**Background**
Harness shops crimp open-barrel terminals onto stripped wires in a 15 kN bench press. They need a terminal crimping applicator: a quick-change die set that feeds the strip, crimps one terminal and cuts it free at each stroke. The operator lays the wire in from the front. The strip comes nose to tail from a reel behind and above the press.

**Goals**
- Finished conductor crimp height adjustable from 1.75 to 2.0 mm, in steps of 0.06 mm or less. Insulation crimp height adjustable separately, from 2.7 to 3.2 mm.
- Cut tabs no longer than 0.5 mm. Any scrap must leave the tools by itself.
- Feed stroke adjustable from 18 to 26 mm, and its end position by 2.5 mm each way. The feed stands still over the last 5 mm of the press stroke.
- Up to 120 strokes a minute.
- Crimping tools changed from the front with a hex key.

**Constraints**
- Press: stroke 30 mm, shut height 135.8 mm above a flat bed with three edge clamps. The press ram has a button made to slide into a T-slot 15 mm wide at the neck and 22 mm at the head, under a pressing face 40 mm across.
- Strip: tinned brass 0.3 mm thick, pitch 22 mm, 4.6 mm wide, wings 4.2 mm high. Links are 2.8 mm long and 1.8 mm wide. The conductor barrel is 3.5 mm long and crimps to 2.8 mm wide; the insulation barrel crimps to 3.6 mm.
- A crimp takes up to 8 kN. Everything in line with the conductor crimp must bear the press's full 15 kN without permanent set.
- Only the press ram drives it: no air, no electricity.
- At most 110 mm wide, 260 mm long, 190 mm high and 5.5 kg, since one person lifts it in and out.
- Dry indoor workshop, greased once a shift.
- 600 a year, by a toolmaking shop. No moulds, casting patterns or press tools will be made for it.

---

**What the brief comes down to**

Three jobs share one 30 mm stroke: feed, crimp and cut. The crimp needs heights held to hundredths of a millimetre under 8 kN, and a jam brings 15 kN. The feed must finish before the tools close. The cut must remove metal, because a link of 2.8 mm with two tabs of at most 0.5 mm leaves at least 1.8 mm to take out.

**Decisions**

1. **Let the press close the force loop.** The force runs from the press face through ram, dial, support, crimper, terminal and anvil into the base plate and bed. The anvils stand directly on the 7 mm base, in a channel cut through the full height of the body's foot. The body therefore mainly guides, and can be an open C with its column on the left. The housing round the ram ends at 134.5 mm, 1.3 mm below shut height, so the press face touches the ram alone. Two pockets in the left side take out about 0.2 kg.

2. **Make the slideway open at the front.** A closed square bore is hard to grind. A three-sided channel, 32 mm wide and 39 mm deep, can be ground from the front and closed by two screwed plates. The ram is 0.03 mm smaller each way. It is nitrided 42CrMo4, and a nipple feeds its grease groove at the top of the stroke.

3. **Set crimp height with flats.** A plain eccentric with the same 0.45 mm range would be 0.225 mm off centre. At 15 kN that gives up to 15,000 × 0.225 = 3,400 N mm of torque, or nearly 800 N on an index pin 4.3 mm from the axis. A cam with flats takes the force through its axis.
   - The upper dial has ten flats in 0.05 mm steps, for 2.0 to 1.55 mm unloaded. The low end allows for the tools' give, estimated at 0.15 mm at 8 kN.
   - The lower dial has eight flats in 0.1 mm steps, for 3.3 to 2.6 mm of insulation crimp.
   - Each dial pulls 2 mm off a pin that enters it by 1.2 mm. A support carries the conductor force past the lower dial's journal.

4. **Keep the blades free to slide.** Crimpers and support are 15.95 mm wide in a 16 mm groove. One screw clamps a sleeve, not the blades, and small springs lift each blade against its cam. Twin arches curl the wings, and the legs open 3 degrees so that the terminal lets go. A fixed finger between the crimpers strips one that clings.

5. **Punch out a slug.** A single shear cut would leave up to 2.8 mm of link on one terminal. A 2 mm punch leaves 0.4 mm on each. It runs between two shear plates with 0.04 mm on each face, piloted by two legs. The slug falls below a 1.5 mm land onto a 35 degree chute and leaves through the foot on the right. The wall there is 12 mm thick, so the mouth ends 10.6 mm above the bed, over a notch in the base's edge. Through the 19 mm on the left it would end at 5.7 mm, sunk in the base beside the clamping ledge. A sprung hold-down lands 3.5 mm before shut height to steady the terminal.

6. **Feed with a grooved lever.** A plain link from the ram would move the pawl about 26 × 5/30 = 4 mm during the last 5 mm of stroke. That uses up all the overtravel beyond the 22 mm pitch. A roller in a shaped groove gives 7 mm of dwell, then a cosine swing.
   - The lever hangs from a pivot 116 mm above the track, so 13.4 degrees of swing moves the pawl 26 mm.
   - The roller drives the feed on the upstroke. A spring draws the lever back to a stroke screw, which changes the travel by about 3 mm a turn and leaves the end position alone.
   - A second screw shifts the pawl holder by 3 mm each way.

7. **Hold the strip while the pawl returns.** Two springs of about 38 N pull a drag plate that rocks on heels at its outer edge. The screws are 8.5 mm from the heels and the shoe 24 mm, so the strip gets 76 × 8.5/24 = 27 N. At a friction of 0.15 on two faces that is 8 N of drag. A small lever rolls a ball out of a cup to lift the plate for threading.

**Making 600 a year without dedicated tools**

- Body (C45): milled from sawn stock, stress-relieved, slideway and die channel ground, then copper plated with the ground faces masked. Tools must reach every face, so the pockets have round corners and the channels are open.
- Base, roller arm, blade cover, pawl holder: C45, milled and blackened.
- Ram, retaining plates, track, guides, drag plate, lever: 42CrMo4, milled, nitrided, then ground where they fit or slide. Threads are cut first.
- Crimpers, anvils, punch, hold-down, pawl: D2 plate, hardened, ground and wire-cut. This asks for through profiles with small inside radii; the flare at the conductor crimper's mouth is sunk by EDM. The support is made likewise from S7.
- Shear plates: D2, milled, hardened and ground. The die block is C45, milled and ground.
- Dials and sleeve: S7, turned, hardened and ground. Pivot shaft and roller axle (42CrMo4), roller (100Cr6) and feed screw (C45) are turned too.
- Springs are coiled from spring steel; the anchor rod is threaded and bent.
- Stripper, entry plate, release lever, spring bracket, blade spacer: laser-cut sheet, bent where needed.
- Bought: screws, nuts, washers, dowels, hardened pins, ball and grease nipple.

**Assembly**

1. Build the track with guides, entry plate and drag, and screw it to the body from below.
2. Dowel and screw on the base; fit the nipple.
3. Pull the die block against the ground end of its channel with the rear M6 screw. This end places the shear plates under the punch.
4. Stack shear plates, terminal rest, anvils and stripper from the front; clamp them with two M5 screws.
5. Build the ram: index pins, support, blades packed on their sleeve, dials, punch, roller arm.
6. Lower the greased ram in and fit the retaining plates.
7. Fit lever, roller, pivot, stop and stroke screw, then holder, pawl, anchor rod and springs.
8. Lower the ram by hand to see the punch enter its slot, then thread the strip and set the feed.

**Check against the brief**

| Target | Verdict |
|---|---|
| Conductor height 1.75–2.0 mm, steps ≤ 0.06 | To be tested: 1.55–2.0 unloaded, in 0.05 steps; with the estimated give, 1.70–2.15 at 8 kN |
| Insulation height 2.7–3.2 mm | To be tested: 2.6–3.3 unloaded, which leaves 0.1 for give at the low end |
| Tabs ≤ 0.5 mm | To be tested: 0.4 by design, which leaves 0.1 for feed error |
| Scrap leaves by itself | Not met: chute provided, but slugs pile up at its mouth (see the end) |
| Feed stroke 18–26 mm | Met: 14–29 |
| End position ±2.5 mm | Met: ±3 |
| Feed still for last 5 mm | Met: 7 mm dwell |
| 120 strokes a minute | To be tested, chiefly that the spring keeps the lever on its roller |
| Tools changed from the front | Met: one M5 screw frees the crimpers, two free the anvils |
| Press interfaces | Met: 135.8 mm shut height, 30 mm stroke, 15/22 mm T-slot. Not shown: clamps and button height, whose sizes the buyer has yet to give |
| 110 × 260 × 190 mm | Met: about 96 × 236 × 171, with a dial pulled out |
| 5.5 kg | Met: 5.0 kg |
| 15 kN in the conductor line | Not shown: stress in the ram's roof to be worked out, then tested |
| Driven by the press ram alone | Met: springs and ram do all the work |
| Greased once a shift | To be tested |
| Dry indoor workshop | Met, with an oil film on the bright steel |
| 600 a year, no dedicated tools | Tools met: pieces are machined, cut, coiled or bent. Output not shown: hours per set to be worked out |

For the 15 kN case, the anvil nose sees 15,000/(2.75 × 3.5) = 1,560 MPa, against roughly 2,000 for hardened D2. The crimper beside its sleeve slot sees 15,000/(7.75 × 3.5) = 550 MPa. The upper dial's narrowest flat sees 15,000/(3.6 × 3.4) = 1,200 MPa, against roughly 1,450 for hardened S7. The doubtful place is the ram's roof, only 3.5 mm thick between the upper dial's bore and the T-slot. Its stress, with the load 1.8 mm ahead of the bore, must be worked out before release. An overload test must prove it.

Weak spots still open:
- The lower dial's 7 mm journal is hollow and loaded 6.4 mm ahead of its bore, which gives about 220 MPa of bending for each kilonewton. Its share of the crimping force is to be tested, and a 15 kN jam there would ruin it. The journal must be made thicker or supported at its front.
- The ram's tongue fixes the punch's distance from the crimpers, so a terminal with a clearly different pitch needs its own ram, whatever the feed can do. The buyer has yet to be asked whether other pitches will be run.
- With the button at the end of its slot, the conductor crimp lies 19 mm ahead of the button's centre, just inside the front edge of the pressing face. If that face is round, it touches the ram beside the open neck only from 18.5 mm, behind the load. The tilting load this puts on press and slideway is to be worked out, then tested.

Not met: slugs drop onto the bed at the right and must be swept up. At full speed they come to 120 × 2 × 1.8 × 0.3 = 130 mm³ of brass a minute. Heaped against the foot at about 35 degrees, they reach the mouth as half a cone 10.6 mm high and 15 mm in radius, which holds π × 15² × 10.6/6 = 1,250 mm³. Even packed solid, that is full within 10 minutes, and the slugs back up towards the punch. A loose tray on the bed would spare the sweeping but not lower the heap. Before release the tray's size, how often it needs emptying and how the heap is kept off the mouth have to be worked out. The model has no tray.

design.py (build123d, millimetres) builds the pieces and their assembly, and ends with product, the parts list, where each made piece names the folder of its shop programs. Its other words: bodies: what moves as one, the first standing still; joins: how the copies of a body hold; joints: a tree, each at 0 in the pose drawn; stops: copies that meet at the end of a range; couples: gears, screws, belts and cables; followers: pushed along until they touch; springs: their two ends; order: each copy with the way it comes from, and how far; show: about six seconds of the product at work; stands: false if it is held, hung or bolted down; mounted: what a wall, door or bench holds; part_of: the larger machine; yearly: how many are made in a year; spec: the ratings, loads, sizes and flows of such a product; turn: leaves its place by turning. Part 1 of 2:

FILE: design.py
"""End-feed terminal crimping applicator. The strip runs along x = 0 toward -y; heights count from the press bed."""
from math import cos, pi, radians, sin, sqrt, tan

from build123d import *


# Press and terminal
SHUT, STROKE = 135.8, 30
OVERRUN, HEADROOM = 0.6, 1.2  # the ram's own stops lie this far beyond the press's stroke
LIFT = 1  # the ram stands this far above shut height
FIT, GROUND_FIT, PRESS = 0.04, 0.03, 0.02  # play of sliding faces and of ground ones, interference of pins
PITCH, STOCK, BARREL_H, CONTACT = 22, 0.3, 4.2, (11, 4.6, 2.4)  # the contact's start, width and height
WAIST, WAIST_R, TAB = 1.8, 2, 0.4  # the cut leaves a tab on each terminal, so the feed may be out by as much
WAIST_H = WAIST_R - sqrt((WAIST_R - STOCK) ** 2 - (WAIST / 2) ** 2)
COARSE = {3: 0.5, 4: 0.7, 5: 0.8, 6: 1, 8: 1.25, 12: 1.75}
CLEAR, CLOSE, LOOSE = {3: 3.4, 4: 4.5, 5: 5.5, 6: 6.6}, 5.3, 5.8  # clearance holes; close and loose ones for M5

# Base and body
BASE_X, BASE_Y, BASE_T = (-47, 31), (-12, 84), 7
LUG_X, LUG_Y, LEDGE_H = 40, 65, 1.5
FOOT_X, FOOT_Y, FOOT_TOP = (-35, 28), (-8, 85), 29
THROAT_Y, BEVEL, SLOPE_Z = 22, 8, 24
HOUSE_X, HOUSE_Y, HOUSE_Z, EDGE = 30, 51, (68.5, 134.5), 0.8  # ends below shut height, clear of the press's ram face
WALL_X = -19
WAY_X, WAY_Y = 16, 39
PIVOT_Y, PIVOT_Z, EAR_R = 68, 153, 17
BASE_SCREWS = [(-26, 6), (-26, 73), (22, 6), (21, 61)]
DOWELS, DOWEL_D = [(-26, 40), (22, 30)], 5
TRACK_SCREWS = [(x, y) for x in (-13, 18) for y in (48.5, 76)]
POCKETS, POCKET_R = [(-24, (30, 77), (32, 63)), (-23, (18, 45), (74, 129))], 7.5  # floor, y and z, in the left side
GREASE_Y, GREASE_Z, GREASE_GROOVE = 31, 78, (3.2, 0.8)  # the ram's groove meets the nipple at the top of the stroke
KEEP_X, KEEP_Z, KEEP_T = (12.5, HOUSE_X), (65.5, HOUSE_Z[1]), 5
KEEP_SCREW_X, KEEP_SCREW_Z = 23.5, (75.5, 124.5)

# Ram and upper tools, at shut height
RAM_BOTTOM, TONGUE_X, TONGUE_Z = 63.5, 10.5, 53.5
NECK_W, HEAD_W, SLOT_Y, LIP_Z, SLOT_Z = 15, 22, 23, SHUT - 3.5, 128  # T-slot for the press button, which passes over the dial
BLADE_W, THIN, THICK, SPACER_T = 16, 2.5, 3.5, 1.5
BLADE_FIT = 0.05  # side play of the crimpers and their support in the ram's groove
INS_Y = -2
SPACER_Y = INS_Y + THIN + FIT
COND_Y = SPACER_Y + SPACER_T + FIT
GROOVE_Y = COND_Y + THICK + FIT
DEEP_Y, DEEP_Z = GROOVE_Y + THICK + FIT, 92  # bed of the hold-down
SCREW_Z, SLEEVE_D, FLANGE_T = 70, 8, 2.5
COVER_Y, COVER_TOP, JOINT_Z = -7, 89.5, 87
BLADE_SPRING, HOLD_SPRING, HOLD_W = 10, 16, 15
HOLD_LEAD, HOLD_TRAVEL, BRUSH = 3.5, 4.5, (1.4, 4)  # it lands this far before shut height, and leaves room for the strands' ends
COND_W, COND_H, INS_W, INS_H, NEST, BELLMOUTH = 2.8, 1.85, 3.6, 3, 0.35, 0.3  # crimp widths and heights
LEG_Z, PUNCH_T, PUNCH_W, PILOT_X, PILOT_Z, PILOT_LEAD = 31.5, 2, 13, 3.8, 32, (0.3, 1.5)
PUNCH_Y = INS_Y + PITCH - TAB - PUNCH_T
PUNCH_SCREWS = [(x, 58.5) for x in (-4, 4)]
ARM_X, ARM_Y, ARM_Z, ARM_SCREW_Z = (-2, 8), (WAY_Y - 2, 75), 111, 123.5
ROLLER_Y, ROLLER_Z, ROLLER_D, ROLLER_W, STUD_D = 81.5, 102.5, 14, 9.4, 6

# Height dials
DIAL_FRONT, DIAL_SPRING, PULL, TICK = -22, 10, 2, 0.4
INDEX_D, INDEX_L, INDEX_DEPTH = 1.5, 10, 1.2
INDEX_SEAT, INDEX_HOLE = INDEX_D + 0.05, (INDEX_D + 0.1, INDEX_DEPTH + 0.5)  # in the ram, in the dial
SHOULDER_BORE, SPRING_BORE, HEAD_BORE = 4.2, 6.1, 7.3
# rear, floor: y of the cam's rear face and of the journal's end; index: radius and y of the index holes, which lie outside the load path
COND_DIAL = dict(z=118.5, rear=5.5, grip=(17, 10), neck=14.6, cam=(14.6, 4.5), marks=10, low=6.4, step=0.05,
                 journal=12, floor=24, screw=40, index=(4.3, 24), pin=7.5)
INS_DIAL = dict(z=97.5, rear=2, grip=(15.6, 8), neck=13.5, cam=(15.6, 7), marks=8, low=6.8, step=0.1,
                journal=7, floor=16, screw=30, index=(5.6, 2), pin=0.5)
CAM_L, SETTING = 4.5, 3  # the fourth flat faces down: 0.3 is left to close the conductor crimp, of which the tools' give takes 0.15

# Lower tools
STRIP_Z, SHOULDER_Z, FLANK_R = 37, 27.5, 9
DIE_W = 2 * WAY_X - GROUND_FIT
ANVIL_T, DIE_T, STRIPPER_T, HORN_RAMP = 4.5, 16, 1, 0.7
STRIPPER_Y = SPACER_Y + (SPACER_T - STRIPPER_T) / 2
ANVIL_Y = STRIPPER_Y - THICK
SHEAR_Y = STRIPPER_Y + STRIPPER_T + 2 * ANVIL_T
REAR_SHEAR_Y = PUNCH_Y + PUNCH_T + FIT
DIE_Y = REAR_SHEAR_Y + THICK
DIE_END = DIE_Y + DIE_T  # the ground end of the die channel places the shear plates under the punch
DIE_BOLT, DIE_BOLT_SEAT = (0, 18), (14, DIE_END + 10)
TRACK_Y = (DIE_END + 0.3, 160)
DIE_SCREWS, PULL_HOLE_Z, PULL_HOLE_D = [(x, 20.5) for x in (-10.5, 10.5)], 13, 4.5

# The slugs slide down to the right, over the anvil screw and out through the foot, whose wall is thinner there
LAND, SLUG_RELIEF, CHUTE_Z, CHUTE_H, CHUTE_SLOPE, RIDGE_X = 1.5, 1.5, 32.2, 6, 35, (-2.8, -3.4)
SLUG_Y, SLUG_D, SLUG_NOTCH = PUNCH_Y + (PUNCH_T - SLUG_RELIEF) / 2, 6.5, 10

# Track, drag and entry plate
TRACK_X, CHANNEL, GUIDE_TOP, GUIDE_SHIFT = (-18, 25), 2.4, 45, 1.5
GUIDE_SCREW_X, GUIDE_SCREW_Y = (-12.5, 19.5), (56.5, 152)
REBATE_X, SPARE_HOLE = 10, (14.5, 36)
LIP_Y, LIP_X, LIP_UNDER = 30, 2, STRIP_Z + BARREL_H + 0.6
DRAG_Y, DRAG_T, RECESS_Z, RELEASE_T = (88, 144), 3, STRIP_Z + BARREL_H, 2.5
DRAG_Z = RECESS_Z + RELEASE_T + 0.9  # the shoe can follow low wings down by 1.1
HEEL_X, HEEL_W, HEEL_L, HEEL_EDGE = 24, 2, 4, 0.6  # the drag plate rocks on two heels
DRAG_SCREWS, RELEASE_AT = [(15.5, 101.5), (15.5, 133.5)], (10, 117.5)
RELEASE_L, RELEASE_W, RELEASE_SWING, RELEASE_HOLE = 33, 9, 45, 5.2
BALL_D, BALL_R, CUP_D, CUP_DEPTH, DETENT_D = 4, 6.5, 5, 1.5, 1.8
DRAG_SPRING = 10
ENTRY_Y, ENTRY_T, ENTRY_R, ENTRY_ANGLE, ENTRY_LIP = (145, 190), 1.5, 20, 60, 7

# Feed; on the lever y runs rearward and z up from the pivot
# The cam swings the lever forward to FORE, and its spring draws it back until the stroke screw stops it: at BACK as set, FULL at most
FORE, BACK, FULL, DWELL = 3.6, 17, 18.5, 7
STOP_AT, STOP_D, STOP_L, STROKE_X, STROKE_L, WINDOW_Y, WINDOW_W = (-12, -30), 6, 12, -25, 25, (53, 71.5), 10.4
LEVER_X, HUB_X, GROOVE_X, GROOVE_PLAY = (WALL_X + 0.1, -3), -6, -12, 0.2
LEVER_Y, LEVER_Z, PAD_Z = (-17.5, 22), (-90, 13.5), (-63, -10.5)
JOURNAL_D, PIVOT_M, PIVOT_HEAD, PIVOT_END, PIVOT_KEY = 16, 12, (20, 3), -48.5, 5
HOLDER_X, HOLDER_Y, HOLDER_Z, FORK_Z, FORK_W = (HUB_X, 10), (-10, 14), (-104, PAD_Z[0] - 0.1), -90, 4
CLAMP_AT, PAWL_AT, PIN_D, ADJUST = (5, -83.5), (5, -98), 4, 3
FEED_AT, COLLAR_Y, KNOB_Y, KNOB_D, LUG_END = (-1.5, -70), (15, 18), (22.5, 31), 12, 2
BRACKET_T, BRACKET_Y, BRACKET_Z = 2, 46, (-61, -43)
BRACKET_SCREWS = [(-15, -47.5), (-15, -56.5)]
LEVER_HOOK, PAWL_HOOK, TAIL_HOOK, HOOK_D = (42.8, -53), (39.5, -57.8), (30.5, 9.5), 2
PAWL_REACH = 25.6  # from the pin to the tip
ROD_AT, ROD_D, ROD_Y, ROD_TIP, ROD_R, ROD_IN = (-25, 98), 6, 177, 6, 12, 8
ROD_HEAD = 8, 1.5

X, Y, Z = Vector(1, 0, 0), Vector(0, 1, 0), Vector(0, 0, 1)
UP = (Align.CENTER, Align.CENTER, Align.MIN)
DOWN = (Align.CENTER, Align.CENTER, Align.MAX)
CUT = Mode.SUBTRACT


def turned(y, z, angle):
    a = radians(angle)
    return y * cos(a) - z * sin(a), y * sin(a) + z * cos(a)


def from_lever(point):
    y, z = turned(*point, BACK)
    return Vector(0, PIVOT_Y + y, PIVOT_Z + z)


def groove_centre(rise, back):
    """The roller's place on the lever: a dwell for the crimp, then a cosine swing."""
    share = (1 - cos(pi * (min(max(rise, DWELL), STROKE) - DWELL) / (STROKE - DWELL))) / 2
    return turned(ROLLER_Y + GROOVE_PLAY - FIT - PIVOT_Y, ROLLER_Z + rise - PIVOT_Z, share * (back - FORE) - back)


def chute_floor(x):
    return CHUTE_Z - x * tan(radians(CHUTE_SLOPE))


def flat_radius(dial, k=SETTING):
    return dial["low"] + k * dial["step"]


def spring_seat(dial):
    return dial["floor"] - dial["screw"] + DIAL_SPRING


def index_pin(dial):
    """The pin's front end."""
    x, z = turned(0, -dial["index"][0], dial["pin"] * 360 / dial["marks"])
    return Vector(x, dial["index"][1] - INDEX_DEPTH, dial["z"] + z)


def index_holes(dial):
    r, y = dial["index"]
    return [(*turned(0, -r, (k + 0.5) * 360 / dial["marks"]), dial["rear"] - y) for k in range(dial["marks"])]


def ball_place(angle=0):
    x, y = turned(BALL_R, 0, angle)
    return RELEASE_AT[0] + x, RELEASE_AT[1] + y


def outline(*corners, mode=Mode.ADD):
    """A polygon in the open sketch; a third number rounds that corner."""
    Polygon(*[c[:2] for c in corners], align=None, mode=mode)
    for u, v, r in (c for c in corners if len(c) == 3):
        fillet(vertices().sort_by_distance((u, v, 0))[0], r)


def mirrored(half):
    return half + [(-c[0], *c[1:]) for c in reversed(half) if c[0]]


def block(x, y, z, mode=Mode.ADD):
    with Locations((x[0], y[0], z[0])):
        Box(x[1] - x[0], y[1] - y[0], z[1] - z[0], align=Align.MIN, mode=mode)


def both(half):
    return -half, half


def at_z(points, z):
    return [(x, y, z) for x, y in points]


def at_y(points, y):
    return [(x, y, z) for x, z in points]


def at_x(points, x):
    return [(x, y, z) for y, z in points]


def bore(places, way, d, depth):
    with Locations(*[Plane(p, z_dir=way) for p in places]):
        Cylinder(d / 2, depth, align=UP, mode=CUT)


def tapped(places, way, size, depth):
    """A blind thread, drilled three pitches deeper."""
    bore(places, way, size, depth)
    bore(places, way, size - COARSE[size], depth + 3 * COARSE[size])


def spun(*profile):
    """Revolves a half section (r, z) about the z axis."""
    with BuildSketch(Plane.XZ) as section:
        outline(*profile)
    revolve(section.sketch, Axis.Z)


STOP = from_lever(STOP_AT)
SLUG_WAY = Vector(1, 0, -tan(radians(CHUTE_SLOPE))).normalized()
SLUG_MOUTH = Vector(WAY_X, SLUG_Y, chute_floor(WAY_X) + 2)  # on the axis of the hole through the foot
NIPPLE_AT = POCKETS[1][0], GREASE_Y, GREASE_Z + STROKE


def make_base_plate():
    (x0, x1), (y0, y1) = BASE_X, BASE_Y
    with BuildPart() as p:
        with BuildSketch():
            outline((x0, y0), (x1, y0), (x1, LUG_Y, 5.5), (LUG_X, LUG_Y), (LUG_X, y1), (x0, y1))
            chamfer(vertices().filter_by(lambda v: v.Y in BASE_Y or v.X == LUG_X), 1)
        extrude(amount=BASE_T + LEDGE_H)
        block((FOOT_X[0] - 1, LUG_X), BASE_Y, (BASE_T, BASE_T + LEDGE_H), CUT)  # leaves the clamping ledge
        block((FOOT_X[1], x1), (SLUG_Y - SLUG_NOTCH / 2, SLUG_Y + SLUG_NOTCH / 2), (0, BASE_T), CUT)  # the slugs drop clear of the base
        with Locations(*[Plane(c, z_dir=-Z) for c in at_z(BASE_SCREWS, 0)]):
            CounterSinkHole(CLEAR[6] / 2, 6.8, counter_sink_angle=90)
        bore(at_z(DOWELS, 0), Z, DOWEL_D - PRESS, BASE_T)
    return p.part


def make_body():
    (x0, x1), (y0, y1), (z0, z1) = FOOT_X, FOOT_Y, HOUSE_Z
    with BuildPart() as p:
        block(FOOT_X, FOOT_Y, (BASE_T, FOOT_TOP))
        block((x0, WALL_X), (THROAT_Y, y1), (FOOT_TOP, z0))  # column
        block(both(HOUSE_X), (0, HOUSE_Y), HOUSE_Z)
        block((-HOUSE_X, WALL_X), (HOUSE_Y, y1), (z0, PIVOT_Z))
        with BuildSketch(Plane.YZ.offset(WALL_X)), Locations((PIVOT_Y, PIVOT_Z)):
            Circle(EAR_R)
        extrude(amount=-HOUSE_X - WALL_X)
        with BuildSketch(Plane.XZ.offset(-y0)):  # finger room at the nose of the foot
            outline((x1, FOOT_TOP), (x1 - BEVEL, FOOT_TOP), (x1, FOOT_TOP - BEVEL))
            outline((x0, FOOT_TOP), (x0, SLOPE_Z), (WALL_X, FOOT_TOP))
        extrude(amount=y0 - THROAT_Y, mode=CUT)
        block(both(WAY_X), (y0, DIE_END), (BASE_T, FOOT_TOP), CUT)  # die channel
        block(both(WAY_X), (0, WAY_Y), HOUSE_Z, CUT)  # slideway
        block((ARM_X[0] - 1, ARM_X[1] + 1), (WAY_Y, HOUSE_Y), (ARM_Z - OVERRUN, z1), CUT)  # its floor stops the ram
        chamfer(p.faces().sort_by(Axis.X)[-1].edges() + p.faces().group_by(Axis.Y)[0].edges(), EDGE)
        for floor, y, z in POCKETS:
            with BuildSketch(Plane.YZ.offset(floor)), Locations((y[0], z[0])):
                RectangleRounded(y[1] - y[0], z[1] - z[0], POCKET_R, align=Align.MIN)
            extrude(amount=x0 - floor, mode=CUT)
        with BuildSketch(Plane.YZ.offset(WALL_X)), Locations((sum(WINDOW_Y) / 2, STOP.Z)):
            SlotOverall(WINDOW_Y[1] - WINDOW_Y[0], WINDOW_W)  # for the lever's stop
        extrude(amount=-HOUSE_X - WALL_X, mode=CUT)
        bore([(STROKE_X, y1, STOP.Z)], -Y, 5, y1 - STOP.Y)
        bore([NIPPLE_AT], X, 6, -WAY_X - NIPPLE_AT[0])
        bore([SLUG_MOUTH - SLUG_WAY * SLUG_D], SLUG_WAY, SLUG_D, x1)
        bore(at_y([DIE_BOLT], y1), -Y, CLEAR[6], y1 - DIE_END)
        bore(at_y([DIE_BOLT], y1), -Y, DIE_BOLT_SEAT[0], y1 - DIE_BOLT_SEAT[1])
        tapped([(x, 0, z) for x in both(KEEP_SCREW_X) for z in KEEP_SCREW_Z], Y, 5, 12)
        tapped(at_z(BASE_SCREWS, BASE_T), Z, 6, 11)
        tapped(at_y([ROD_AT], y1), -Y, ROD_D, ROD_IN + 2)
        bore(at_z(DOWELS, BASE_T), Z, DOWEL_D + PRESS, 9)
        bore(at_z(TRACK_SCREWS, BASE_T), Z, CLEAR[5], FOOT_TOP - BASE_T)
        bore(at_z(TRACK_SCREWS, BASE_T), Z, 10, 13)
        bore([(WALL_X, PIVOT_Y, PIVOT_Z)], -X, PIVOT_M, HOUSE_X + WALL_X)
    return p.part


def make_retaining_plate():
    with BuildPart() as p:
        block(KEEP_X, (-KEEP_T, 0), KEEP_Z)
        chamfer(p.faces().sort_by(Axis.Y)[0].edges(), EDGE)
        bore([(KEEP_SCREW_X, 0, z) for z in KEEP_SCREW_Z], -Y, CLEAR[5], KEEP_T)
    return p.part


def make_ram():
    side, front, rear = WAY_X - GROUND_FIT / 2, GROUND_FIT / 2, WAY_Y - GROUND_FIT / 2
    (groove_w, groove_t), key_w = GREASE_GROOVE, ARM_X[1] - ARM_X[0] + 2 * FIT
    with BuildPart() as p:
        block(both(side), (front, rear), (RAM_BOTTOM, SHUT))
        block(both(TONGUE_X), (front, PUNCH_Y), (TONGUE_Z, RAM_BOTTOM))
        for width, top in (NECK_W, SHUT), (HEAD_W, LIP_Z):
            with BuildSketch(Plane.XY.offset(SLOT_Z)):
                SlotCenterToCenter(2 * SLOT_Y, width, rotation=90)
            extrude(amount=top - SLOT_Z, mode=CUT)
        block(both(BLADE_W / 2), (0, GROOVE_Y), (TONGUE_Z, SLOT_Z), CUT)
        with BuildSketch(Plane.XZ):
            outline(*mirrored([(HOLD_W / 2 + FIT, TONGUE_Z), (HOLD_W / 2 + FIT, DEEP_Z, 3.5)]))
        extrude(amount=-DEEP_Y, mode=CUT)
        with BuildSketch(Plane.XZ.offset(-ARM_Y[0])), Locations((sum(ARM_X) / 2, SHUT)):
            SlotCenterToCenter(2 * (SHUT - ARM_Z), key_w, rotation=90)  # keys the arm
        extrude(amount=ARM_Y[0] - WAY_Y, mode=CUT)
        with BuildSketch(Plane.XY.offset(GREASE_Z)):  # leads grease round sides and back
            outline(*mirrored([(WAY_X, 0), (WAY_X, WAY_Y)]))
            outline(*mirrored([(WAY_X - groove_t, 0), (WAY_X - groove_t, WAY_Y - groove_t)]), mode=CUT)
        extrude(amount=groove_w / 2, both=True, mode=CUT)
        for dial in COND_DIAL, INS_DIAL:
            bore([(0, GROOVE_Y, dial["z"])], Y, dial["journal"], dial["floor"] - GROOVE_Y)
        bore([(0, COND_DIAL["floor"], COND_DIAL["z"])], Y, 3, WAY_Y)
        bore([index_pin(COND_DIAL)], Y, INDEX_SEAT, WAY_Y)
        tapped([(0, INS_DIAL["floor"], INS_DIAL["z"])], Y, 3, 8)
        bore([index_pin(INS_DIAL)], Y, INDEX_SEAT, INDEX_L)
        tapped([(0, DEEP_Y, SCREW_Z)], Y, 5, 9)
        tapped([(sum(ARM_X) / 2, ARM_Y[0], ARM_SCREW_Z)], -Y, 5, 8)
        bore(at_y(PUNCH_SCREWS, DEEP_Y), Y, 4, PUNCH_Y - DEEP_Y)
    return p.part


def make_roller_arm():
    (y0, y1), boss, top = ARM_Y, 8, SHUT - 0.5  # the press bears on the ram alone
    with BuildPart() as p:
        with BuildSketch(Plane.YZ.offset(ARM_X[0])):
            outline((y0, ARM_Z), (ROLLER_Y - 2 * boss, ARM_Z, 6), (ROLLER_Y - boss, ROLLER_Z - boss, 7),
                    (ROLLER_Y + boss, ROLLER_Z - boss, 7), (ROLLER_Y + boss, ROLLER_Z + boss, 7),
                    (y1, ROLLER_Z + boss, 3.2), (y1, top, 7), (y0, top))
            with Locations((ROLLER_Y, ROLLER_Z)):
                Circle(8 / 2, mode=CUT)
        extrude(amount=ARM_X[1] - ARM_X[0])
        bore([(sum(ARM_X) / 2, y0, ARM_SCREW_Z)], Y, CLOSE, y1 - y0)
    return p.part


def make_roller():
    with BuildPart() as p:
        Cylinder(ROLLER_D / 2, ROLLER_W, align=UP)
        chamfer(p.edges().filter_by(GeomType.CIRCLE), 0.4)
        Hole(STUD_D / 2)
    return p.part


AXLE_THREAD, AXLE_RELIEF, AXLE_HEAD, AXLE_HEX = ARM_X[1] - ARM_X[0], 2, 3.5, 10
STUD_END = AXLE_THREAD + ROLLER_W


def make_roller_axle():
    r = (STUD_D - FIT) / 2
    with BuildPart() as p:
        spun((0, 0), (3.1, 0), (3.1, -AXLE_RELIEF), (4, -AXLE_RELIEF), (4, 4 - r - AXLE_THREAD), (r, -AXLE_THREAD),
             (r, 0.4 - STUD_END), (r - 0.4, -STUD_END), (0, -STUD_END))
        with BuildSketch():
            RegularPolygon(AXLE_HEX / 2, 6, major_radius=False)
        extrude(amount=AXLE_HEAD)
    return p.part


def make_dial(dial):
    """z runs forward from the cam's rear face; each flat of the cam lies one step further from the axis."""
    length, tail, seat = dial["rear"] - DIAL_FRONT, dial["floor"] - dial["rear"], dial["rear"] - spring_seat(dial)
    (grip_d, grip_l), (cam_d, cam_l), n = dial["grip"], dial["cam"], dial["marks"]
    with BuildPart() as p:
        Cylinder((dial["journal"] - GROUND_FIT) / 2, tail, align=DOWN)
        chamfer(p.edges().sort_by(Axis.Z)[0], 0.3)
        Cylinder(dial["neck"] / 2, length, align=UP)
        Cylinder(cam_d / 2, cam_l, align=UP)
        with Locations((0, 0, length)):
            Cylinder(grip_d / 2, grip_l, align=DOWN)  # its knurl is drawn plain
        chamfer(p.edges().sort_by(Axis.Z)[-1], 0.5)
        for k in range(n):
            with Locations(Rot(Z=(k - SETTING) * 360 / n)):
                block(both(cam_d / 2), (-cam_d, -flat_radius(dial, k)), (0, CAM_L), CUT)
        bore([(0, 0, -tail)], Z, SHOULDER_BORE, tail + length)
        bore([(0, 0, seat)], Z, SPRING_BORE, length)
        bore([(0, 0, seat + DIAL_SPRING - PULL)], Z, HEAD_BORE, length)
        bore(index_holes(dial), Z, *INDEX_HOLE)
        with BuildSketch(Plane.XY.offset(length)), PolarLocations((grip_d + HEAD_BORE - 1) / 4, n, 90):
            SlotCenterToCenter(1.8, 2 * TICK)
        extrude(amount=0.02 - TICK, taper=45, mode=CUT)
    return p.part


def make_conductor_dial():
    return make_dial(COND_DIAL)


def make_insulation_dial():
    return make_dial(INS_DIAL)


def make_crimper(width, height, top, thickness, bellmouth=0):
    """Twin arches over legs that open 3 degrees and then flare to gather the barrel's wings."""
    half, r = (BLADE_W - BLADE_FIT) / 2, width / 4 + 0.05
    arch, throat = STRIP_Z + height - r, STRIP_Z - 1
    arches = [(x, arch) for x in both(width / 2 - r)]
    with BuildPart() as p:
        with BuildSketch(Plane.XZ):
            outline(*mirrored([(width / 2, arch), (width / 2 + (arch - throat) * tan(radians(3)), throat, 3),
                               (width / 2 + 3.2, LEG_Z, 0.6), (half - 0.8, LEG_Z, 0.6), (half - 0.8, TONGUE_Z - 8),
                               (half, TONGUE_Z - 4), (half, top, 0.5)]))
            with Locations(*arches):
                Circle(r, mode=CUT)
            with Locations((0, SCREW_Z)):
                SlotCenterToCenter(2, SLEEVE_D + 0.2, rotation=90, mode=CUT)
                Rectangle(2.6, SLEEVE_D / 2 + BLADE_SPRING, align=(Align.CENTER, Align.MIN), mode=CUT)
        extrude(amount=-thickness)
        if bellmouth:  # the barrel stays flared where the wire enters
            with Locations(*[Plane(c, z_dir=Y) for c in at_y(arches, 0)]):
                Cone(r + bellmouth, r - bellmouth, 2 * bellmouth, align=UP, mode=CUT)
    return p.part


def make_conductor_crimper():
    return make_crimper(COND_W, COND_H, JOINT_Z, THICK, BELLMOUTH)


def make_insulation_crimper():
    return make_crimper(INS_W, INS_H, INS_DIAL["z"] - flat_radius(INS_DIAL), THIN)


def make_crimper_support():
    half = (BLADE_W - BLADE_FIT) / 2
    with BuildPart() as p:
        with BuildSketch(Plane.XZ):
            outline(*mirrored([(half, JOINT_Z, 0.5), (half, COND_DIAL["z"] - flat_radius(COND_DIAL), 0.5)]))
            with Locations((0, INS_DIAL["z"] - 1.6)):  # clears the lower journal and, below it, the index pin; the bridge above is 10 deep
                SlotCenterToCenter(4.3, INS_DIAL["journal"] + 0.4, rotation=90, mode=CUT)
        extrude(amount=-THICK)
    return p.part


def make_blade_spacer():
    with BuildPart() as p:
        with BuildSketch(Plane.XZ):
            outline(*mirrored([(BLADE_W / 2 - 0.2, TONGUE_Z - 4, 1), (BLADE_W / 2 - 0.2, JOINT_Z, 1)]))
            with Locations((0, SCREW_Z)):
                Circle(SLEEVE_D / 2 + 0.15, mode=CUT)
        extrude(amount=-SPACER_T)
    return p.part


def make_hold_down():
    """Hangs on the sleeve; its notched nose traps the terminal before the punch cuts, and its front shuts in the crimper's spring."""
    half, nose, notch = HOLD_W / 2, STRIP_Z - HOLD_LEAD, WAIST / 2 + 0.2
    with BuildPart() as p:
        with BuildSketch(Plane.XZ):
            outline(*mirrored([(notch, nose + WAIST_H + FIT, 0.15), (notch, nose), (2.3, nose, 0.3), (2.3, nose + 7, 1.5),
                               (half, nose + 7, 0.5), (half, SCREW_Z + SLEEVE_D / 2 + BLADE_SPRING + 0.3, 2)]))
            with Locations((0, SCREW_Z - 0.1 - HOLD_TRAVEL / 2)):
                SlotCenterToCenter(HOLD_TRAVEL, SLEEVE_D + 0.2, rotation=90, mode=CUT)
            with Locations((0, SCREW_Z)):
                Rectangle(3.5, SLEEVE_D / 2 + HOLD_SPRING, align=(Align.CENTER, Align.MAX), mode=CUT)
        extrude(amount=-THICK)
        with BuildSketch(Plane.YZ):
            outline((0, nose), (BRUSH[0], nose), (BRUSH[0], nose + BRUSH[1], 1), (0, nose + BRUSH[1]))
        extrude(amount=half, both=True, mode=CUT)
    return p.part


SLEEVE_L, SLEEVE_FLANGE = DEEP_Y - COVER_Y - 0.2, 10.5


def make_sleeve():
    r = (SLEEVE_D - FIT) / 2
    with BuildPart() as p:
        spun((0, -SLEEVE_L), (r - 0.3, -SLEEVE_L), (r, 0.3 - SLEEVE_L), (r, 0), (SLEEVE_FLANGE / 2, 0),
             (SLEEVE_FLANGE / 2, FLANGE_T), (0, FLANGE_T))
        Hole(CLOSE / 2)
    return p.part


def make_blade_cover():
    with BuildPart() as p:
        block(both(TONGUE_X), (COVER_Y, FIT / 2), (TONGUE_Z, COVER_TOP))
        chamfer(p.faces().sort_by(Axis.Y)[0].edges(), 0.5)
        block(both(BLADE_W / 2 + 0.1), (INS_Y - FIT, 1), (TONGUE_Z, COVER_TOP), CUT)
        bore([(0, COVER_Y, SCREW_Z)], Y, SLEEVE_D, -COVER_Y)
    return p.part


def make_punch():
    """Its tapered legs pilot it between the shear plates; the edge between them is bevelled 15 degrees to each side."""
    half, edge, (taper, lead) = BLADE_W / 2, STRIP_Z - 0.8, PILOT_LEAD
    with BuildPart() as p:
        with BuildSketch(Plane.XZ):
            outline(*mirrored([(0, edge), (PILOT_X, edge - PILOT_X * tan(radians(15)), 0.3), (PILOT_X, PILOT_Z, 1.2), (PUNCH_W / 2, PILOT_Z, 1.2),
                               (PUNCH_W / 2, TONGUE_Z - 5, 3), (half, TONGUE_Z - 2), (half, RAM_BOTTOM, 0.5)]))
        extrude(amount=-PUNCH_T)
        with BuildSketch(Plane.YZ):
            outline((0, PILOT_Z), (taper, PILOT_Z), (0, PILOT_Z + lead))
            outline((PUNCH_T, PILOT_Z), (PUNCH_T, PILOT_Z + lead), (PUNCH_T - taper, PILOT_Z))
        extrude(amount=half, both=True, mode=CUT)
        bore(at_y(PUNCH_SCREWS, 0), Y, CLEAR[4], PUNCH_T)
    return p.part


def make_anvil(nose, thickness, nest=NEST, ramp=0):
    """The floor of the nest lies level with the track, so that the crimp leaves the terminal straight."""
    half, top = DIE_W / 2, STRIP_Z + nest
    with BuildPart() as p:
        with BuildSketch(Plane.XZ):
            outline(*mirrored([(half, BASE_T, 0.5), (half, SHOULDER_Z, 0.5), (nose / 2, SHOULDER_Z, FLANK_R), (nose / 2, top)]))
            if nest:
                r = ((nose / 2 - 0.2) ** 2 + nest ** 2) / (2 * nest)
                with Locations((0, STRIP_Z + r)):
                    Circle(r, mode=CUT)
        extrude(amount=-thickness)
        if ramp:  # leads the next terminal into the nest
            with BuildSketch(Plane.YZ):
                outline((thickness, STRIP_Z - 0.1), (thickness, top), (thickness - ramp, top))
            extrude(amount=half, both=True, mode=CUT)
        bore(at_y(DIE_SCREWS, 0), Y, CLEAR[5], thickness)
        bore([(0, 0, PULL_HOLE_Z)], Y, PULL_HOLE_D, thickness)
    return p.part


def make_insulation_anvil():
    return make_anvil(INS_W - 0.08, THICK)


def make_conductor_anvil():
    return make_anvil(COND_W - 0.05, ANVIL_T, ramp=HORN_RAMP)


def make_terminal_rest():
    return make_anvil(2 * CHANNEL, ANVIL_T, nest=0)


def make_stripper():
    """Stands between the crimpers; its finger knocks out a terminal that clings to them."""
    half, leg, tip, top = DIE_W / 2 - 0.2, (-7.2, -3.2), 2.5, 47
    with BuildPart() as p:
        with BuildSketch(Plane.XZ):
            outline((-half, BASE_T, 1), (half, BASE_T, 1), (half, SHOULDER_Z, 1), (leg[1], SHOULDER_Z, 1), (leg[1], LIP_UNDER, 1),
                    (tip, LIP_UNDER, 1), (tip, top, 3), (leg[0], top, 3), (leg[0], SHOULDER_Z, 2), (-half, SHOULDER_Z, 1))
        extrude(amount=-STRIPPER_T)
        bore(at_y(DIE_SCREWS, 0), Y, LOOSE, STRIPPER_T)
        bore([(0, 0, PULL_HOLE_Z)], Y, PULL_HOLE_D, STRIPPER_T)
    return p.part


def make_front_shear_plate():
    """The punch's way runs into the slug chute; a ridge keeps the slugs out of the slot for its left leg."""
    thickness, edge, half, right = REAR_SHEAR_Y - SHEAR_Y, PUNCH_Y - FIT - SHEAR_Y, PUNCH_W / 2 + 0.1, DIE_W / 2
    (ridge, slot), land = RIDGE_X, STRIP_Z - LAND
    foot, head, land_x = (right, chute_floor(right)), (right, chute_floor(right) + CHUTE_H), (CHUTE_Z - land) / tan(radians(CHUTE_SLOPE))
    with BuildPart() as p:
        block(both(DIE_W / 2), (0, thickness), (BASE_T, STRIP_Z))
        with BuildSketch(Plane.XZ.offset(-edge)):
            outline(head, (half, chute_floor(half) + CHUTE_H), (half, STRIP_Z), (-half, STRIP_Z), (-half, BASE_T), (slot, BASE_T),
                    (slot, chute_floor(ridge)), (ridge, chute_floor(ridge)), foot)
        extrude(amount=edge - thickness, mode=CUT)
        with BuildSketch(Plane.XZ.offset(-edge)):  # the slug falls free below the land
            outline(head, (land_x + CHUTE_H / tan(radians(CHUTE_SLOPE)), land, 1.3), (land_x, land, 1.3), foot)
        extrude(amount=SLUG_RELIEF, mode=CUT)
        bore(at_y(DIE_SCREWS, 0), Y, CLEAR[5], thickness)
    return p.part


def make_rear_shear_plate():
    with BuildPart() as p:
        block(both(DIE_W / 2), (0, THICK), (BASE_T, STRIP_Z))
        bore(at_y(DIE_SCREWS, 0), Y, CLEAR[5], THICK)
    return p.part


def make_die_block():
    with BuildPart() as p:
        block(both(DIE_W / 2), (0, DIE_T), (BASE_T, STRIP_Z))
        bore(at_y(DIE_SCREWS, 0), Y, 5, DIE_T)
        bore(at_y([DIE_BOLT], 0), Y, 6, DIE_T)
    return p.part


GUIDE_SCREWS = [(x, y) for x in GUIDE_SCREW_X for y in GUIDE_SCREW_Y]


def make_track_plate():
    with BuildPart() as p:
        block(TRACK_X, TRACK_Y, (FOOT_TOP, STRIP_Z))
        bore(at_z(TRACK_SCREWS + GUIDE_SCREWS, FOOT_TOP), Z, 5, STRIP_Z - FOOT_TOP)
        with BuildSketch(Plane.XY.offset(FOOT_TOP)), Locations(*DRAG_SCREWS):
            SlotCenterToCenter(2 * GUIDE_SHIFT, CLEAR[5])  # the drag shifts with the right guide
        extrude(amount=STRIP_Z - FOOT_TOP, mode=CUT)
    return p.part


def guide_blank(side, outer, screw_x):
    """A bar with a flared mouth, and open slots to set it sideways."""
    inner, end = side * CHANNEL, TRACK_Y[1]
    with BuildSketch(Plane.XY.offset(STRIP_Z)) as plan:
        outline((inner, THROAT_Y), (outer, THROAT_Y), (outer, end), (inner + side * 2, end), (inner, end - 6))
        with Locations(*[(screw_x + side * 4, y) for y in GUIDE_SCREW_Y]):
            SlotCenterToCenter(11, CLEAR[5], mode=CUT)
    extrude(plan.sketch, GUIDE_TOP - STRIP_Z)


def make_left_guide():
    with BuildPart() as p:
        guide_blank(-1, TRACK_X[0], GUIDE_SCREW_X[0])
        with BuildSketch(Plane.XY.offset(LIP_UNDER)):  # keeps the strip down as the punch rises
            outline((-CHANNEL - 1, THROAT_Y), (-CHANNEL - 1, LIP_Y + 12), (-CHANNEL, LIP_Y + 12), (-CHANNEL, LIP_Y + 4, 6),
                    (LIP_X, LIP_Y), (LIP_X, THROAT_Y))
        extrude(amount=GUIDE_TOP - LIP_UNDER)
    return p.part


def make_right_guide():
    with BuildPart() as p:
        guide_blank(1, TRACK_X[1], GUIDE_SCREW_X[1])
        block((CHANNEL, REBATE_X), (THROAT_Y, DRAG_Y[0]), (RECESS_Z, GUIDE_TOP), CUT)  # leaves the strip in sight
        bore(at_z([SPARE_HOLE], STRIP_Z), Z, 3, GUIDE_TOP - STRIP_Z)
        block(TRACK_X, (DRAG_Y[0] - 0.5, DRAG_Y[1] + 0.5), (RECESS_Z, GUIDE_TOP), CUT)
        bore(at_z(DRAG_SCREWS, STRIP_Z), Z, LOOSE, RECESS_Z - STRIP_Z)
        bore(at_z([RELEASE_AT], STRIP_Z), Z, 3, RECESS_Z - STRIP_Z)
    return p.part


SHOE_X, SHOE_RAMP = CHANNEL - 0.4, 2
HEELS = (DRAG_Y[0], DRAG_Y[0] + HEEL_L), (DRAG_Y[1] - HEEL_L, DRAG_Y[1])


def make_drag_plate():
    """A lever: the springs pull between the heels and the shoe, which takes a third of their force."""
    with BuildPart() as p:
        block((-SHOE_X, TRACK_X[1]), DRAG_Y, (DRAG_Z, DRAG_Z + DRAG_T))
        block(both(SHOE_X), DRAG_Y, (RECESS_Z, DRAG_Z))  # the shoe rides on the barrels
        chamfer(p.edges().filter_by(Axis.X).group_by(Axis.Z)[0], SHOE_RAMP)
        for y in HEELS:
            block((HEEL_X - HEEL_W / 2, HEEL_X + HEEL_W / 2), y, (RECESS_Z, DRAG_Z))
        chamfer(p.edges().group_by(Axis.Z)[0].filter_by_position(Axis.X, HEEL_X - HEEL_W, HEEL_X + HEEL_W), HEEL_EDGE)
        bore(at_z(DRAG_SCREWS, DRAG_Z), Z, 5, DRAG_T)
        bore(at_z([RELEASE_AT], DRAG_Z), Z, RELEASE_HOLE, DRAG_T)
        with Locations((*ball_place(), DRAG_Z)):  # the ball climbs out of this cup to lift the shoe
            Cone(CUP_D / 2, 0, CUP_DEPTH, align=UP, mode=CUT)
        bore(at_z([ball_place(a) for a in both(RELEASE_SWING)], DRAG_Z), Z, DETENT_D, 1)
    return p.part


def make_release_lever():
    with BuildPart() as p:
        with BuildSketch():
            with Locations((RELEASE_L / 2, 0)):
                SlotCenterToCenter(RELEASE_L, RELEASE_W)
            Circle(4.1 / 2, mode=CUT)
            with Locations((BALL_R, 0)):
                Circle((BALL_D + 0.1) / 2, mode=CUT)
            with Locations((RELEASE_L, 0)):
                Circle(3 / 2, mode=CUT)
        extrude(amount=RELEASE_T)
    return p.part


def make_entry_plate():
    y0, y1 = ENTRY_Y
    axis = Axis((0, y1, GUIDE_TOP + ENTRY_T + ENTRY_R), X)
    with BuildPart() as p:
        block(TRACK_X, ENTRY_Y, (GUIDE_TOP, GUIDE_TOP + ENTRY_T))
        end = p.faces().sort_by(Axis.Y)[-1]
        revolve(end, axis, ENTRY_ANGLE)
        extrude(end.rotate(axis, ENTRY_ANGLE), ENTRY_LIP)
        fillet(p.edges().filter_by(lambda e: abs(e.length - ENTRY_T) < 0.01).sort_by(Axis.Z)[-2:], 4)
        bore([(x, GUIDE_SCREW_Y[1], GUIDE_TOP) for x in GUIDE_SCREW_X], Z, CLEAR[5], ENTRY_T)
    return p.part


def make_cam_lever():
    (y0, y1), (z0, z1), corner = LEVER_Y, LEVER_Z, 6
    with BuildPart() as p:
        with BuildSketch(Plane.YZ.offset(LEVER_X[0])):
            outline((y0, z0, 2), (y1, z0, 2), (y1, z1 - corner), (y1 - corner, z1), (y0 + corner, z1), (y0, z1 - corner))
        extrude(amount=HUB_X - LEVER_X[0])
        block((HUB_X, LEVER_X[1]), LEVER_Y, PAD_Z)
        with BuildSketch(Plane.YZ.offset(GROOVE_X)):  # the front wall is the cam, the rear one stands clear
            with BuildLine():
                rises = *range(-1, STROKE, 2), STROKE + HEADROOM - FIT
                front = Spline(*[groove_centre(rise, FULL) for rise in rises])
                rear = Line(*[Vector(groove_centre(rise, FORE)) + X * GROOVE_PLAY for rise in (rises[0], rises[-1])])
                for end in 0, 1:
                    Line(front @ end, rear @ end)
            make_face()
            offset(amount=ROLLER_D / 2 + GROOVE_PLAY)
        extrude(amount=LEVER_X[1] - GROOVE_X, mode=CUT)
        with BuildSketch(Plane.YZ.offset(HUB_X)), Locations((sum(COLLAR_Y) / 2, FEED_AT[1])):
            SlotOverall(KNOB_D, COLLAR_Y[1] - COLLAR_Y[0] + 0.1, rotation=90)  # takes the feed screw's collar
        extrude(amount=-2, mode=CUT)
        bore([(LEVER_X[0], 0, 0)], X, JOURNAL_D, HUB_X - LEVER_X[0])
        bore(at_x([CLAMP_AT], LEVER_X[0]), X, 5, HUB_X - LEVER_X[0])
        bore([((LEVER_X[0] + HUB_X) / 2, 0, z1)], -Z, 5, z1)  # oil hole
        tapped([(x, y1, z) for x, z in BRACKET_SCREWS], -Y, 4, 7.5)
        tapped(at_x([STOP_AT], LEVER_X[0]), X, 5, 10.5)
    return p.part


JOURNAL_L, SHANK_L, RELIEF, PIVOT_L = HUB_X + 0.1 - WALL_X, HOUSE_X + WALL_X - 3, 4, HUB_X + 0.1 - PIVOT_END


def make_pivot_shaft():
    (head, t), r, m, root = PIVOT_HEAD, (JOURNAL_D - FIT) / 2, PIVOT_M / 2, PIVOT_M / 2 - 1.3
    shank = JOURNAL_L + SHANK_L
    with BuildPart() as p:
        spun((0, t), (head / 2 - 0.5, t), (head / 2, t - 0.5), (head / 2, 0), (r, 0), (r, -JOURNAL_L), (m - FIT / 2, -JOURNAL_L),
             (m - FIT / 2, -shank), (root, -shank), (root, -shank - RELIEF), (m, -shank - RELIEF), (m, m - root - PIVOT_L),
             (root, -PIVOT_L), (0, -PIVOT_L))
        bore([(0, 0, -PIVOT_L)], Z, PIVOT_KEY, PIVOT_KEY + 2)
        hex_socket(PIVOT_KEY - PIVOT_L, PIVOT_KEY, PIVOT_KEY)  # a key holds the shaft against its lock nut
    return p.part


def make_pawl_holder():
    (x0, x1), (y0, y1), (z0, z1), step = HOLDER_X, HOLDER_Y, HOLDER_Z, FEED_AT[1] - 7
    with BuildPart() as p:
        with BuildSketch(Plane.YZ.offset(x0)):
            outline((y0, z0, 3), (y1, z0, 3), (y1, step), (LUG_END, step, 3.2), (LUG_END, z1), (y0, z1))
            with Locations(CLAMP_AT):
                SlotCenterToCenter(2 * ADJUST - 0.5, CLEAR[5], mode=CUT)
            with Locations(PAWL_AT):
                Circle((PIN_D - PRESS) / 2, mode=CUT)
        extrude(amount=x1 - x0)
        block(both(FORK_W / 2), HOLDER_Y, (z0, FORK_Z), CUT)
        bore([(FEED_AT[0], y0, FEED_AT[1])], Y, 4, LUG_END - y0)
    return p.part


FEED_TIP = HOLDER_Y[0] + ADJUST


def make_feed_screw():
    (c0, c1), (k0, k1), r = COLLAR_Y, KNOB_Y, KNOB_D / 2
    with BuildPart() as p:  # the knob's knurl is drawn plain
        spun((0, FEED_TIP), (1.5, FEED_TIP), (2, FEED_TIP + 0.5), (2, c0), (r, c0), (r, c1), (4, c1), (4, k0), (r, k0),
             (r, k1 - 0.5), (r - 0.5, k1), (0, k1))
    return p.part


def make_pawl():
    """Drawn about its pin as it hangs, with the tip on the strip behind a conductor barrel."""
    y, z = -PAWL_REACH, STRIP_Z + WAIST_H - from_lever(PAWL_AT).Z
    with BuildPart() as p:
        with BuildSketch(Plane.YZ):
            outline((y, z), (y + 0.4, z), (y + 7, z + 12, 6), (0, -5.5, 12), (38, 6, 1.5), (38, 14.5, 1.5), (-5, 4.5, 6), (y - 0.7, z + 11, 4))
            Circle((PIN_D + FIT) / 2, mode=CUT)
            with Locations(TAIL_HOOK):
                Circle(3 / 2, mode=CUT)
        extrude(amount=THICK / 2, both=True)
    return p.part


BRACKET_X = BRACKET_SCREWS[0][0] - 4.5


def make_spring_bracket():
    t, y, (z0, z1) = BRACKET_T, LEVER_Y[1], BRACKET_Z
    with BuildPart() as p:
        with BuildSketch(Plane.XY.offset(z0)):
            outline((BRACKET_X, y), (t / 2, y, 2 * t), (t / 2, BRACKET_Y), (-t / 2, BRACKET_Y), (-t / 2, y + t, t), (BRACKET_X, y + t))
        extrude(amount=z1 - z0)
        with BuildSketch(Plane.YZ):
            outline((y + 3 * t, z1), (BRACKET_Y, z1 - 6, 3), (BRACKET_Y, z0), (BRACKET_Y + t, z0), (BRACKET_Y + t, z1))
        extrude(amount=t, both=True, mode=CUT)
        bore([(x, y, z) for x, z in BRACKET_SCREWS], Y, CLEAR[4], t)
        bore(at_x([LEVER_HOOK, PAWL_HOOK], -t / 2), X, HOOK_D, t)
    return p.part


def make_anchor_rod():
    x, z = ROD_AT
    with BuildPart() as p:
        with BuildLine() as path:
            FilletPolyline((x, FOOT_Y[1] - ROD_IN, z), (x, ROD_Y, z), (ROD_TIP, ROD_Y, z), radius=ROD_R)
        with BuildSketch(Plane(path.line @ 0, z_dir=Y)):
            Circle(ROD_D / 2)
        sweep()
        with Locations(Plane(path.line @ 1, z_dir=-X)):
            Cylinder(ROD_HEAD[0] / 2, ROD_HEAD[1], align=UP)  # keeps the spring's hook on
    return p.part


# Tension springs run from hook to hook
LEVER_SPRING_ENDS = from_lever(LEVER_HOOK), Vector(0, ROD_Y + ROD_D / 2 + 0.5, ROD_AT[1] - 1)
PAWL_SPRING_ENDS = from_lever(PAWL_HOOK), from_lever(PAWL_AT) + Vector(0, *TAIL_HOOK)


def coil_length(ends):
    return round((ends[1] - ends[0]).length, 1)


HOLD_PUSHED = HOLD_LEAD - LIFT  # the hold-down already stands on the terminal rest
SPRINGS = {  # wire, outer diameter, active coils, free length, fitted length, ends
    "Dial spring": (0.6, 5.8, 7, 14, DIAL_SPRING, "closed"),
    "Crimper spring": (0.3, 2.4, 14, 14, BLADE_SPRING, "closed"),
    "Hold-down spring": (0.45, 3.3, 20, 19.5, HOLD_SPRING - HOLD_PUSHED, "closed"),
    "Drag spring": (1.1, 9, 3.5, 14.5, DRAG_SPRING, "closed"),
    "Lever spring": (1.2, 8.5, 24.25, 42.5, coil_length(LEVER_SPRING_ENDS), "hooks"),
    "Pawl spring": (0.55, 5.2, 42, 32, coil_length(PAWL_SPRING_ENDS), "hooks"),
}


def make_spring(name):
    wire, outer, _, _, fitted, _ = SPRINGS[name]
    with BuildPart() as p:
        Cylinder(outer / 2, fitted, align=UP)
        Hole(outer / 2 - wire)
    return p.part


def trough(y, length, d, width, height, curled=False):
    """A length of U-section, d across, trimmed to a width and height; curled wings meet in two arches."""
    r = d / 4 * curled
    with BuildSketch(Plane.XZ.offset(-y)) as section:
        with Locations((0, d / 2 + height)):
            SlotCenterToCenter(2 * height, d, rotation=90)
            SlotCenterToCenter(2 * height, d - 2 * STOCK, rotation=90, mode=CUT)
        Rectangle(width, height - r, align=(Align.CENTER, Align.MIN), mode=Mode.INTERSECT)
        if curled:
            with Locations(*[(x, height - r) for x in both(r - FIT)]):
                Circle(r)
                Circle(r - STOCK, mode=CUT)
    extrude(section.sketch, -length)


def make_terminals(count, crimped=False):
    """Open-barrel receptacles joined nose to tail."""
    (y, w, h), heights = CONTACT, (INS_H, COND_H) if crimped else (BARREL_H, 2.8)
    with BuildPart() as terminal:
        trough(INS_Y, THIN, INS_W - 0.1, INS_W, heights[0], crimped)
        trough(COND_Y, THICK, COND_W - 0.1, COND_W, heights[1], crimped)
        trough(y, PUNCH_Y - TAB - y, w, w, h)
    with BuildPart() as p:
        trough(INS_Y - TAB, count * PITCH - PUNCH_T, 2 * WAIST_R, WAIST, 1)
        with Locations(*[(0, k * PITCH) for k in range(count)]):
            add(terminal.part)
    return p.part


def hex_socket(top, size, depth):
    with BuildSketch(Plane.XY.offset(top)) as socket:
        RegularPolygon(size / 2, 6, major_radius=False)
    extrude(socket.sketch, -depth, mode=CUT)


def make_cap_screw(d, length):  # ISO 4762
    with BuildPart() as p:
        Cylinder({4: 7, 5: 8.5, 6: 10}[d] / 2, d, align=UP)
        chamfer(p.edges().sort_by(Axis.Z)[-1], d / 12)
        Cylinder(d / 2, length, align=DOWN)
        hex_socket(d, d - 1, 0.55 * d)
    return p.part


def make_countersunk_screw(d, length):  # ISO 10642
    with BuildPart() as p:
        spun((0, 0), (1.12 * d, 0), (d / 2, -0.62 * d), (d / 2, -length), (0, -length))
        hex_socket(0, d - 2, 0.44 * d)
    return p.part


def make_shoulder_screw(length, thread, head, d=4, top=3):  # its thread is one size under the shoulder
    m = (d - 1) / 2
    with BuildPart() as p:
        spun((0, length + top), (head / 2, length + top), (head / 2, length), (d / 2, length), (d / 2, 0), (m, 0), (m, -thread), (0, -thread))
        hex_socket(length + top, d / 2, 2)
    return p.part


def make_grease_nipple():  # DIN 71412 A, M6
    with BuildPart() as p:
        spun((0, -5.5), (3, -5.5), (3, 0), (2.5, 3), (2.5, 6), (3.25, 7.5), (2, 9.5), (0, 9.5))
        with BuildSketch():
            RegularPolygon(7 / 2, 6, major_radius=False)
        extrude(amount=3)
        Hole(1)
    return p.part


def make_washer(hole, d, t):  # ISO 7089
    with BuildPart() as p:
        Cylinder(d / 2, t, align=UP)
        Hole(hole / 2)
    return p.part


def make_nut(d, flats, height, collar=0):  # ISO 4032, or ISO 7040 with its collar
    with BuildPart() as p:
        with BuildSketch():
            RegularPolygon(flats / 2, 6, major_radius=False)
        extrude(amount=height)
        Cylinder(flats / 2 - 0.5, height + collar, align=UP)
        Hole(d / 2)
    return p.part


def make_wing_nut():  # DIN 315 M5
    with BuildPart() as p:
        Cone(5, 4, 6.5, align=UP)
        with BuildSketch(Plane.XZ):
            outline(*mirrored([(4.5, 2.3), (9.5, 6), (12.5, 11.5), (8.5, 13), (4, 6.5)]))
        extrude(amount=1, both=True)
        Hole(5 / 2)
    return p.part


def make_pin(d, length):
    with BuildPart() as p:
        Cylinder(d / 2, length, align=UP)
        chamfer(p.edges().filter_by(GeomType.CIRCLE), d / 10)
    return p.part


def facing(point, way):
    return Plane(point, z_dir=way).location


def between(ends):
    return Plane(ends[0], x_dir=X, z_dir=ends[1] - ends[0]).location

RAM = Pos(Z=LIFT)
LEVER = Pos(0, PIVOT_Y, PIVOT_Z) * Rot(X=BACK)
FORWARD = Rot(X=90)  # a piece's z points to the operator
DIALS = COND_DIAL, INS_DIAL
WING_Z, DRAG_TOP = FOOT_TOP - DRAG_SPRING, DRAG_Z + DRAG_T
KEEP_SCREWS = [(x, z) for x in both(KEEP_SCREW_X) for z in KEEP_SCREW_Z]
BLADE_SEATS = [(0, y, SCREW_Z + LIFT + SLEEVE_D / 2) for y in (COND_Y + THICK / 2, INS_Y + THIN / 2)]
HOLD_SEAT = Vector(0, GROOVE_Y + THICK / 2, SCREW_Z + LIFT - SLEEVE_D / 2)
HOLD_FOOT = HOLD_SEAT - Z * (HOLD_SPRING - HOLD_PUSHED)
STROKE_HEAD = Vector(STROKE_X, STOP.Y + STOP_D / 2 + STROKE_L, STOP.Z)

if __name__ == "__main__":
    m5x16, m4x8, washer = make_cap_screw(5, 16), make_cap_screw(4, 8), make_washer(5.3, 10, 1)
    plate = make_retaining_plate()
    assembly = Compound(children=[
        Pos() * make_base_plate(),  # Base plate-1
        Pos() * make_body(),  # Body-1
        *[facing(c, -Z) * make_countersunk_screw(6, 16) for c in at_z(BASE_SCREWS, 0.08)],  # Base screw
        *[Pos(x, y, 0.5) * make_pin(DOWEL_D, 14) for x, y in DOWELS],  # Dowel
        facing(NIPPLE_AT, -X) * make_grease_nipple(),  # Grease nipple-1
        Pos() * plate,  # Retaining plate-1
        Pos(Z=sum(KEEP_Z)) * Rot(Y=180) * plate,  # Retaining plate-2
        *[Pos(c) * FORWARD * washer for c in at_y(KEEP_SCREWS, -KEEP_T)],  # Plate washer
        *[Pos(c) * FORWARD * m5x16 for c in at_y(KEEP_SCREWS, -KEEP_T - 1)],  # Plate screw
        Pos(Y=ANVIL_Y) * make_insulation_anvil(),  # Insulation anvil-1
        Pos(Y=STRIPPER_Y) * make_stripper(),  # Stripper-1
        Pos(Y=STRIPPER_Y + STRIPPER_T) * make_conductor_anvil(),  # Conductor anvil-1
        Pos(Y=SHEAR_Y - ANVIL_T) * make_terminal_rest(),  # Terminal rest-1
        Pos(Y=SHEAR_Y) * make_front_shear_plate(),  # Front shear plate-1
        Pos(Y=REAR_SHEAR_Y) * make_rear_shear_plate(),  # Rear shear plate-1
        Pos(Y=DIE_Y) * make_die_block(),  # Die block-1
        facing(*at_y([DIE_BOLT], DIE_BOLT_SEAT[1]), Y) * make_cap_screw(6, 20),  # Die block screw-1
        *[Pos(c) * FORWARD * make_cap_screw(5, 35) for c in at_y(DIE_SCREWS, ANVIL_Y)],  # Anvil screw
        Pos() * make_track_plate(),  # Track plate-1
        *[facing(c, -Z) * m5x16 for c in at_z(TRACK_SCREWS, BASE_T + 13)],  # Track screw
        Pos() * make_left_guide(),  # Left guide-1
        Pos() * make_right_guide(),  # Right guide-1
        Pos() * make_entry_plate(),  # Entry plate-1
        *[Pos(x, GUIDE_SCREW_Y[0], GUIDE_TOP) * washer for x in GUIDE_SCREW_X],  # Guide washer
        *[Pos(x, y, GUIDE_TOP + t) * m5x16 for y, t in zip(GUIDE_SCREW_Y, (1, ENTRY_T)) for x in GUIDE_SCREW_X],  # Guide screw
        Pos(*RELEASE_AT, RECESS_Z) * make_release_lever(),  # Release lever-1
        Pos(*ball_place(), RECESS_Z + BALL_D / 2) * Sphere(BALL_D / 2),  # Ball-1
        Pos(*RELEASE_AT, RECESS_Z) * make_shoulder_screw(8, 4, 7),  # Release screw-1
        Pos() * make_drag_plate(),  # Drag plate-1
        *[Pos(c) * make_cap_screw(5, 40) for c in at_z(DRAG_SCREWS, DRAG_TOP)],  # Drag screw
        *[Pos(c) * make_spring("Drag spring") for c in at_z(DRAG_SCREWS, WING_Z)],  # Drag spring
        *[Pos(c) * Rot(X=180) * Rot(Z=30) * make_wing_nut() for c in at_z(DRAG_SCREWS, WING_Z)],  # Wing nut
        RAM * make_ram(),  # Ram-1
        RAM * make_roller_arm(),  # Roller arm-1
        RAM * facing((sum(ARM_X) / 2, ARM_Y[1], ARM_SCREW_Z), Y) * make_cap_screw(5, 45),  # Arm screw-1
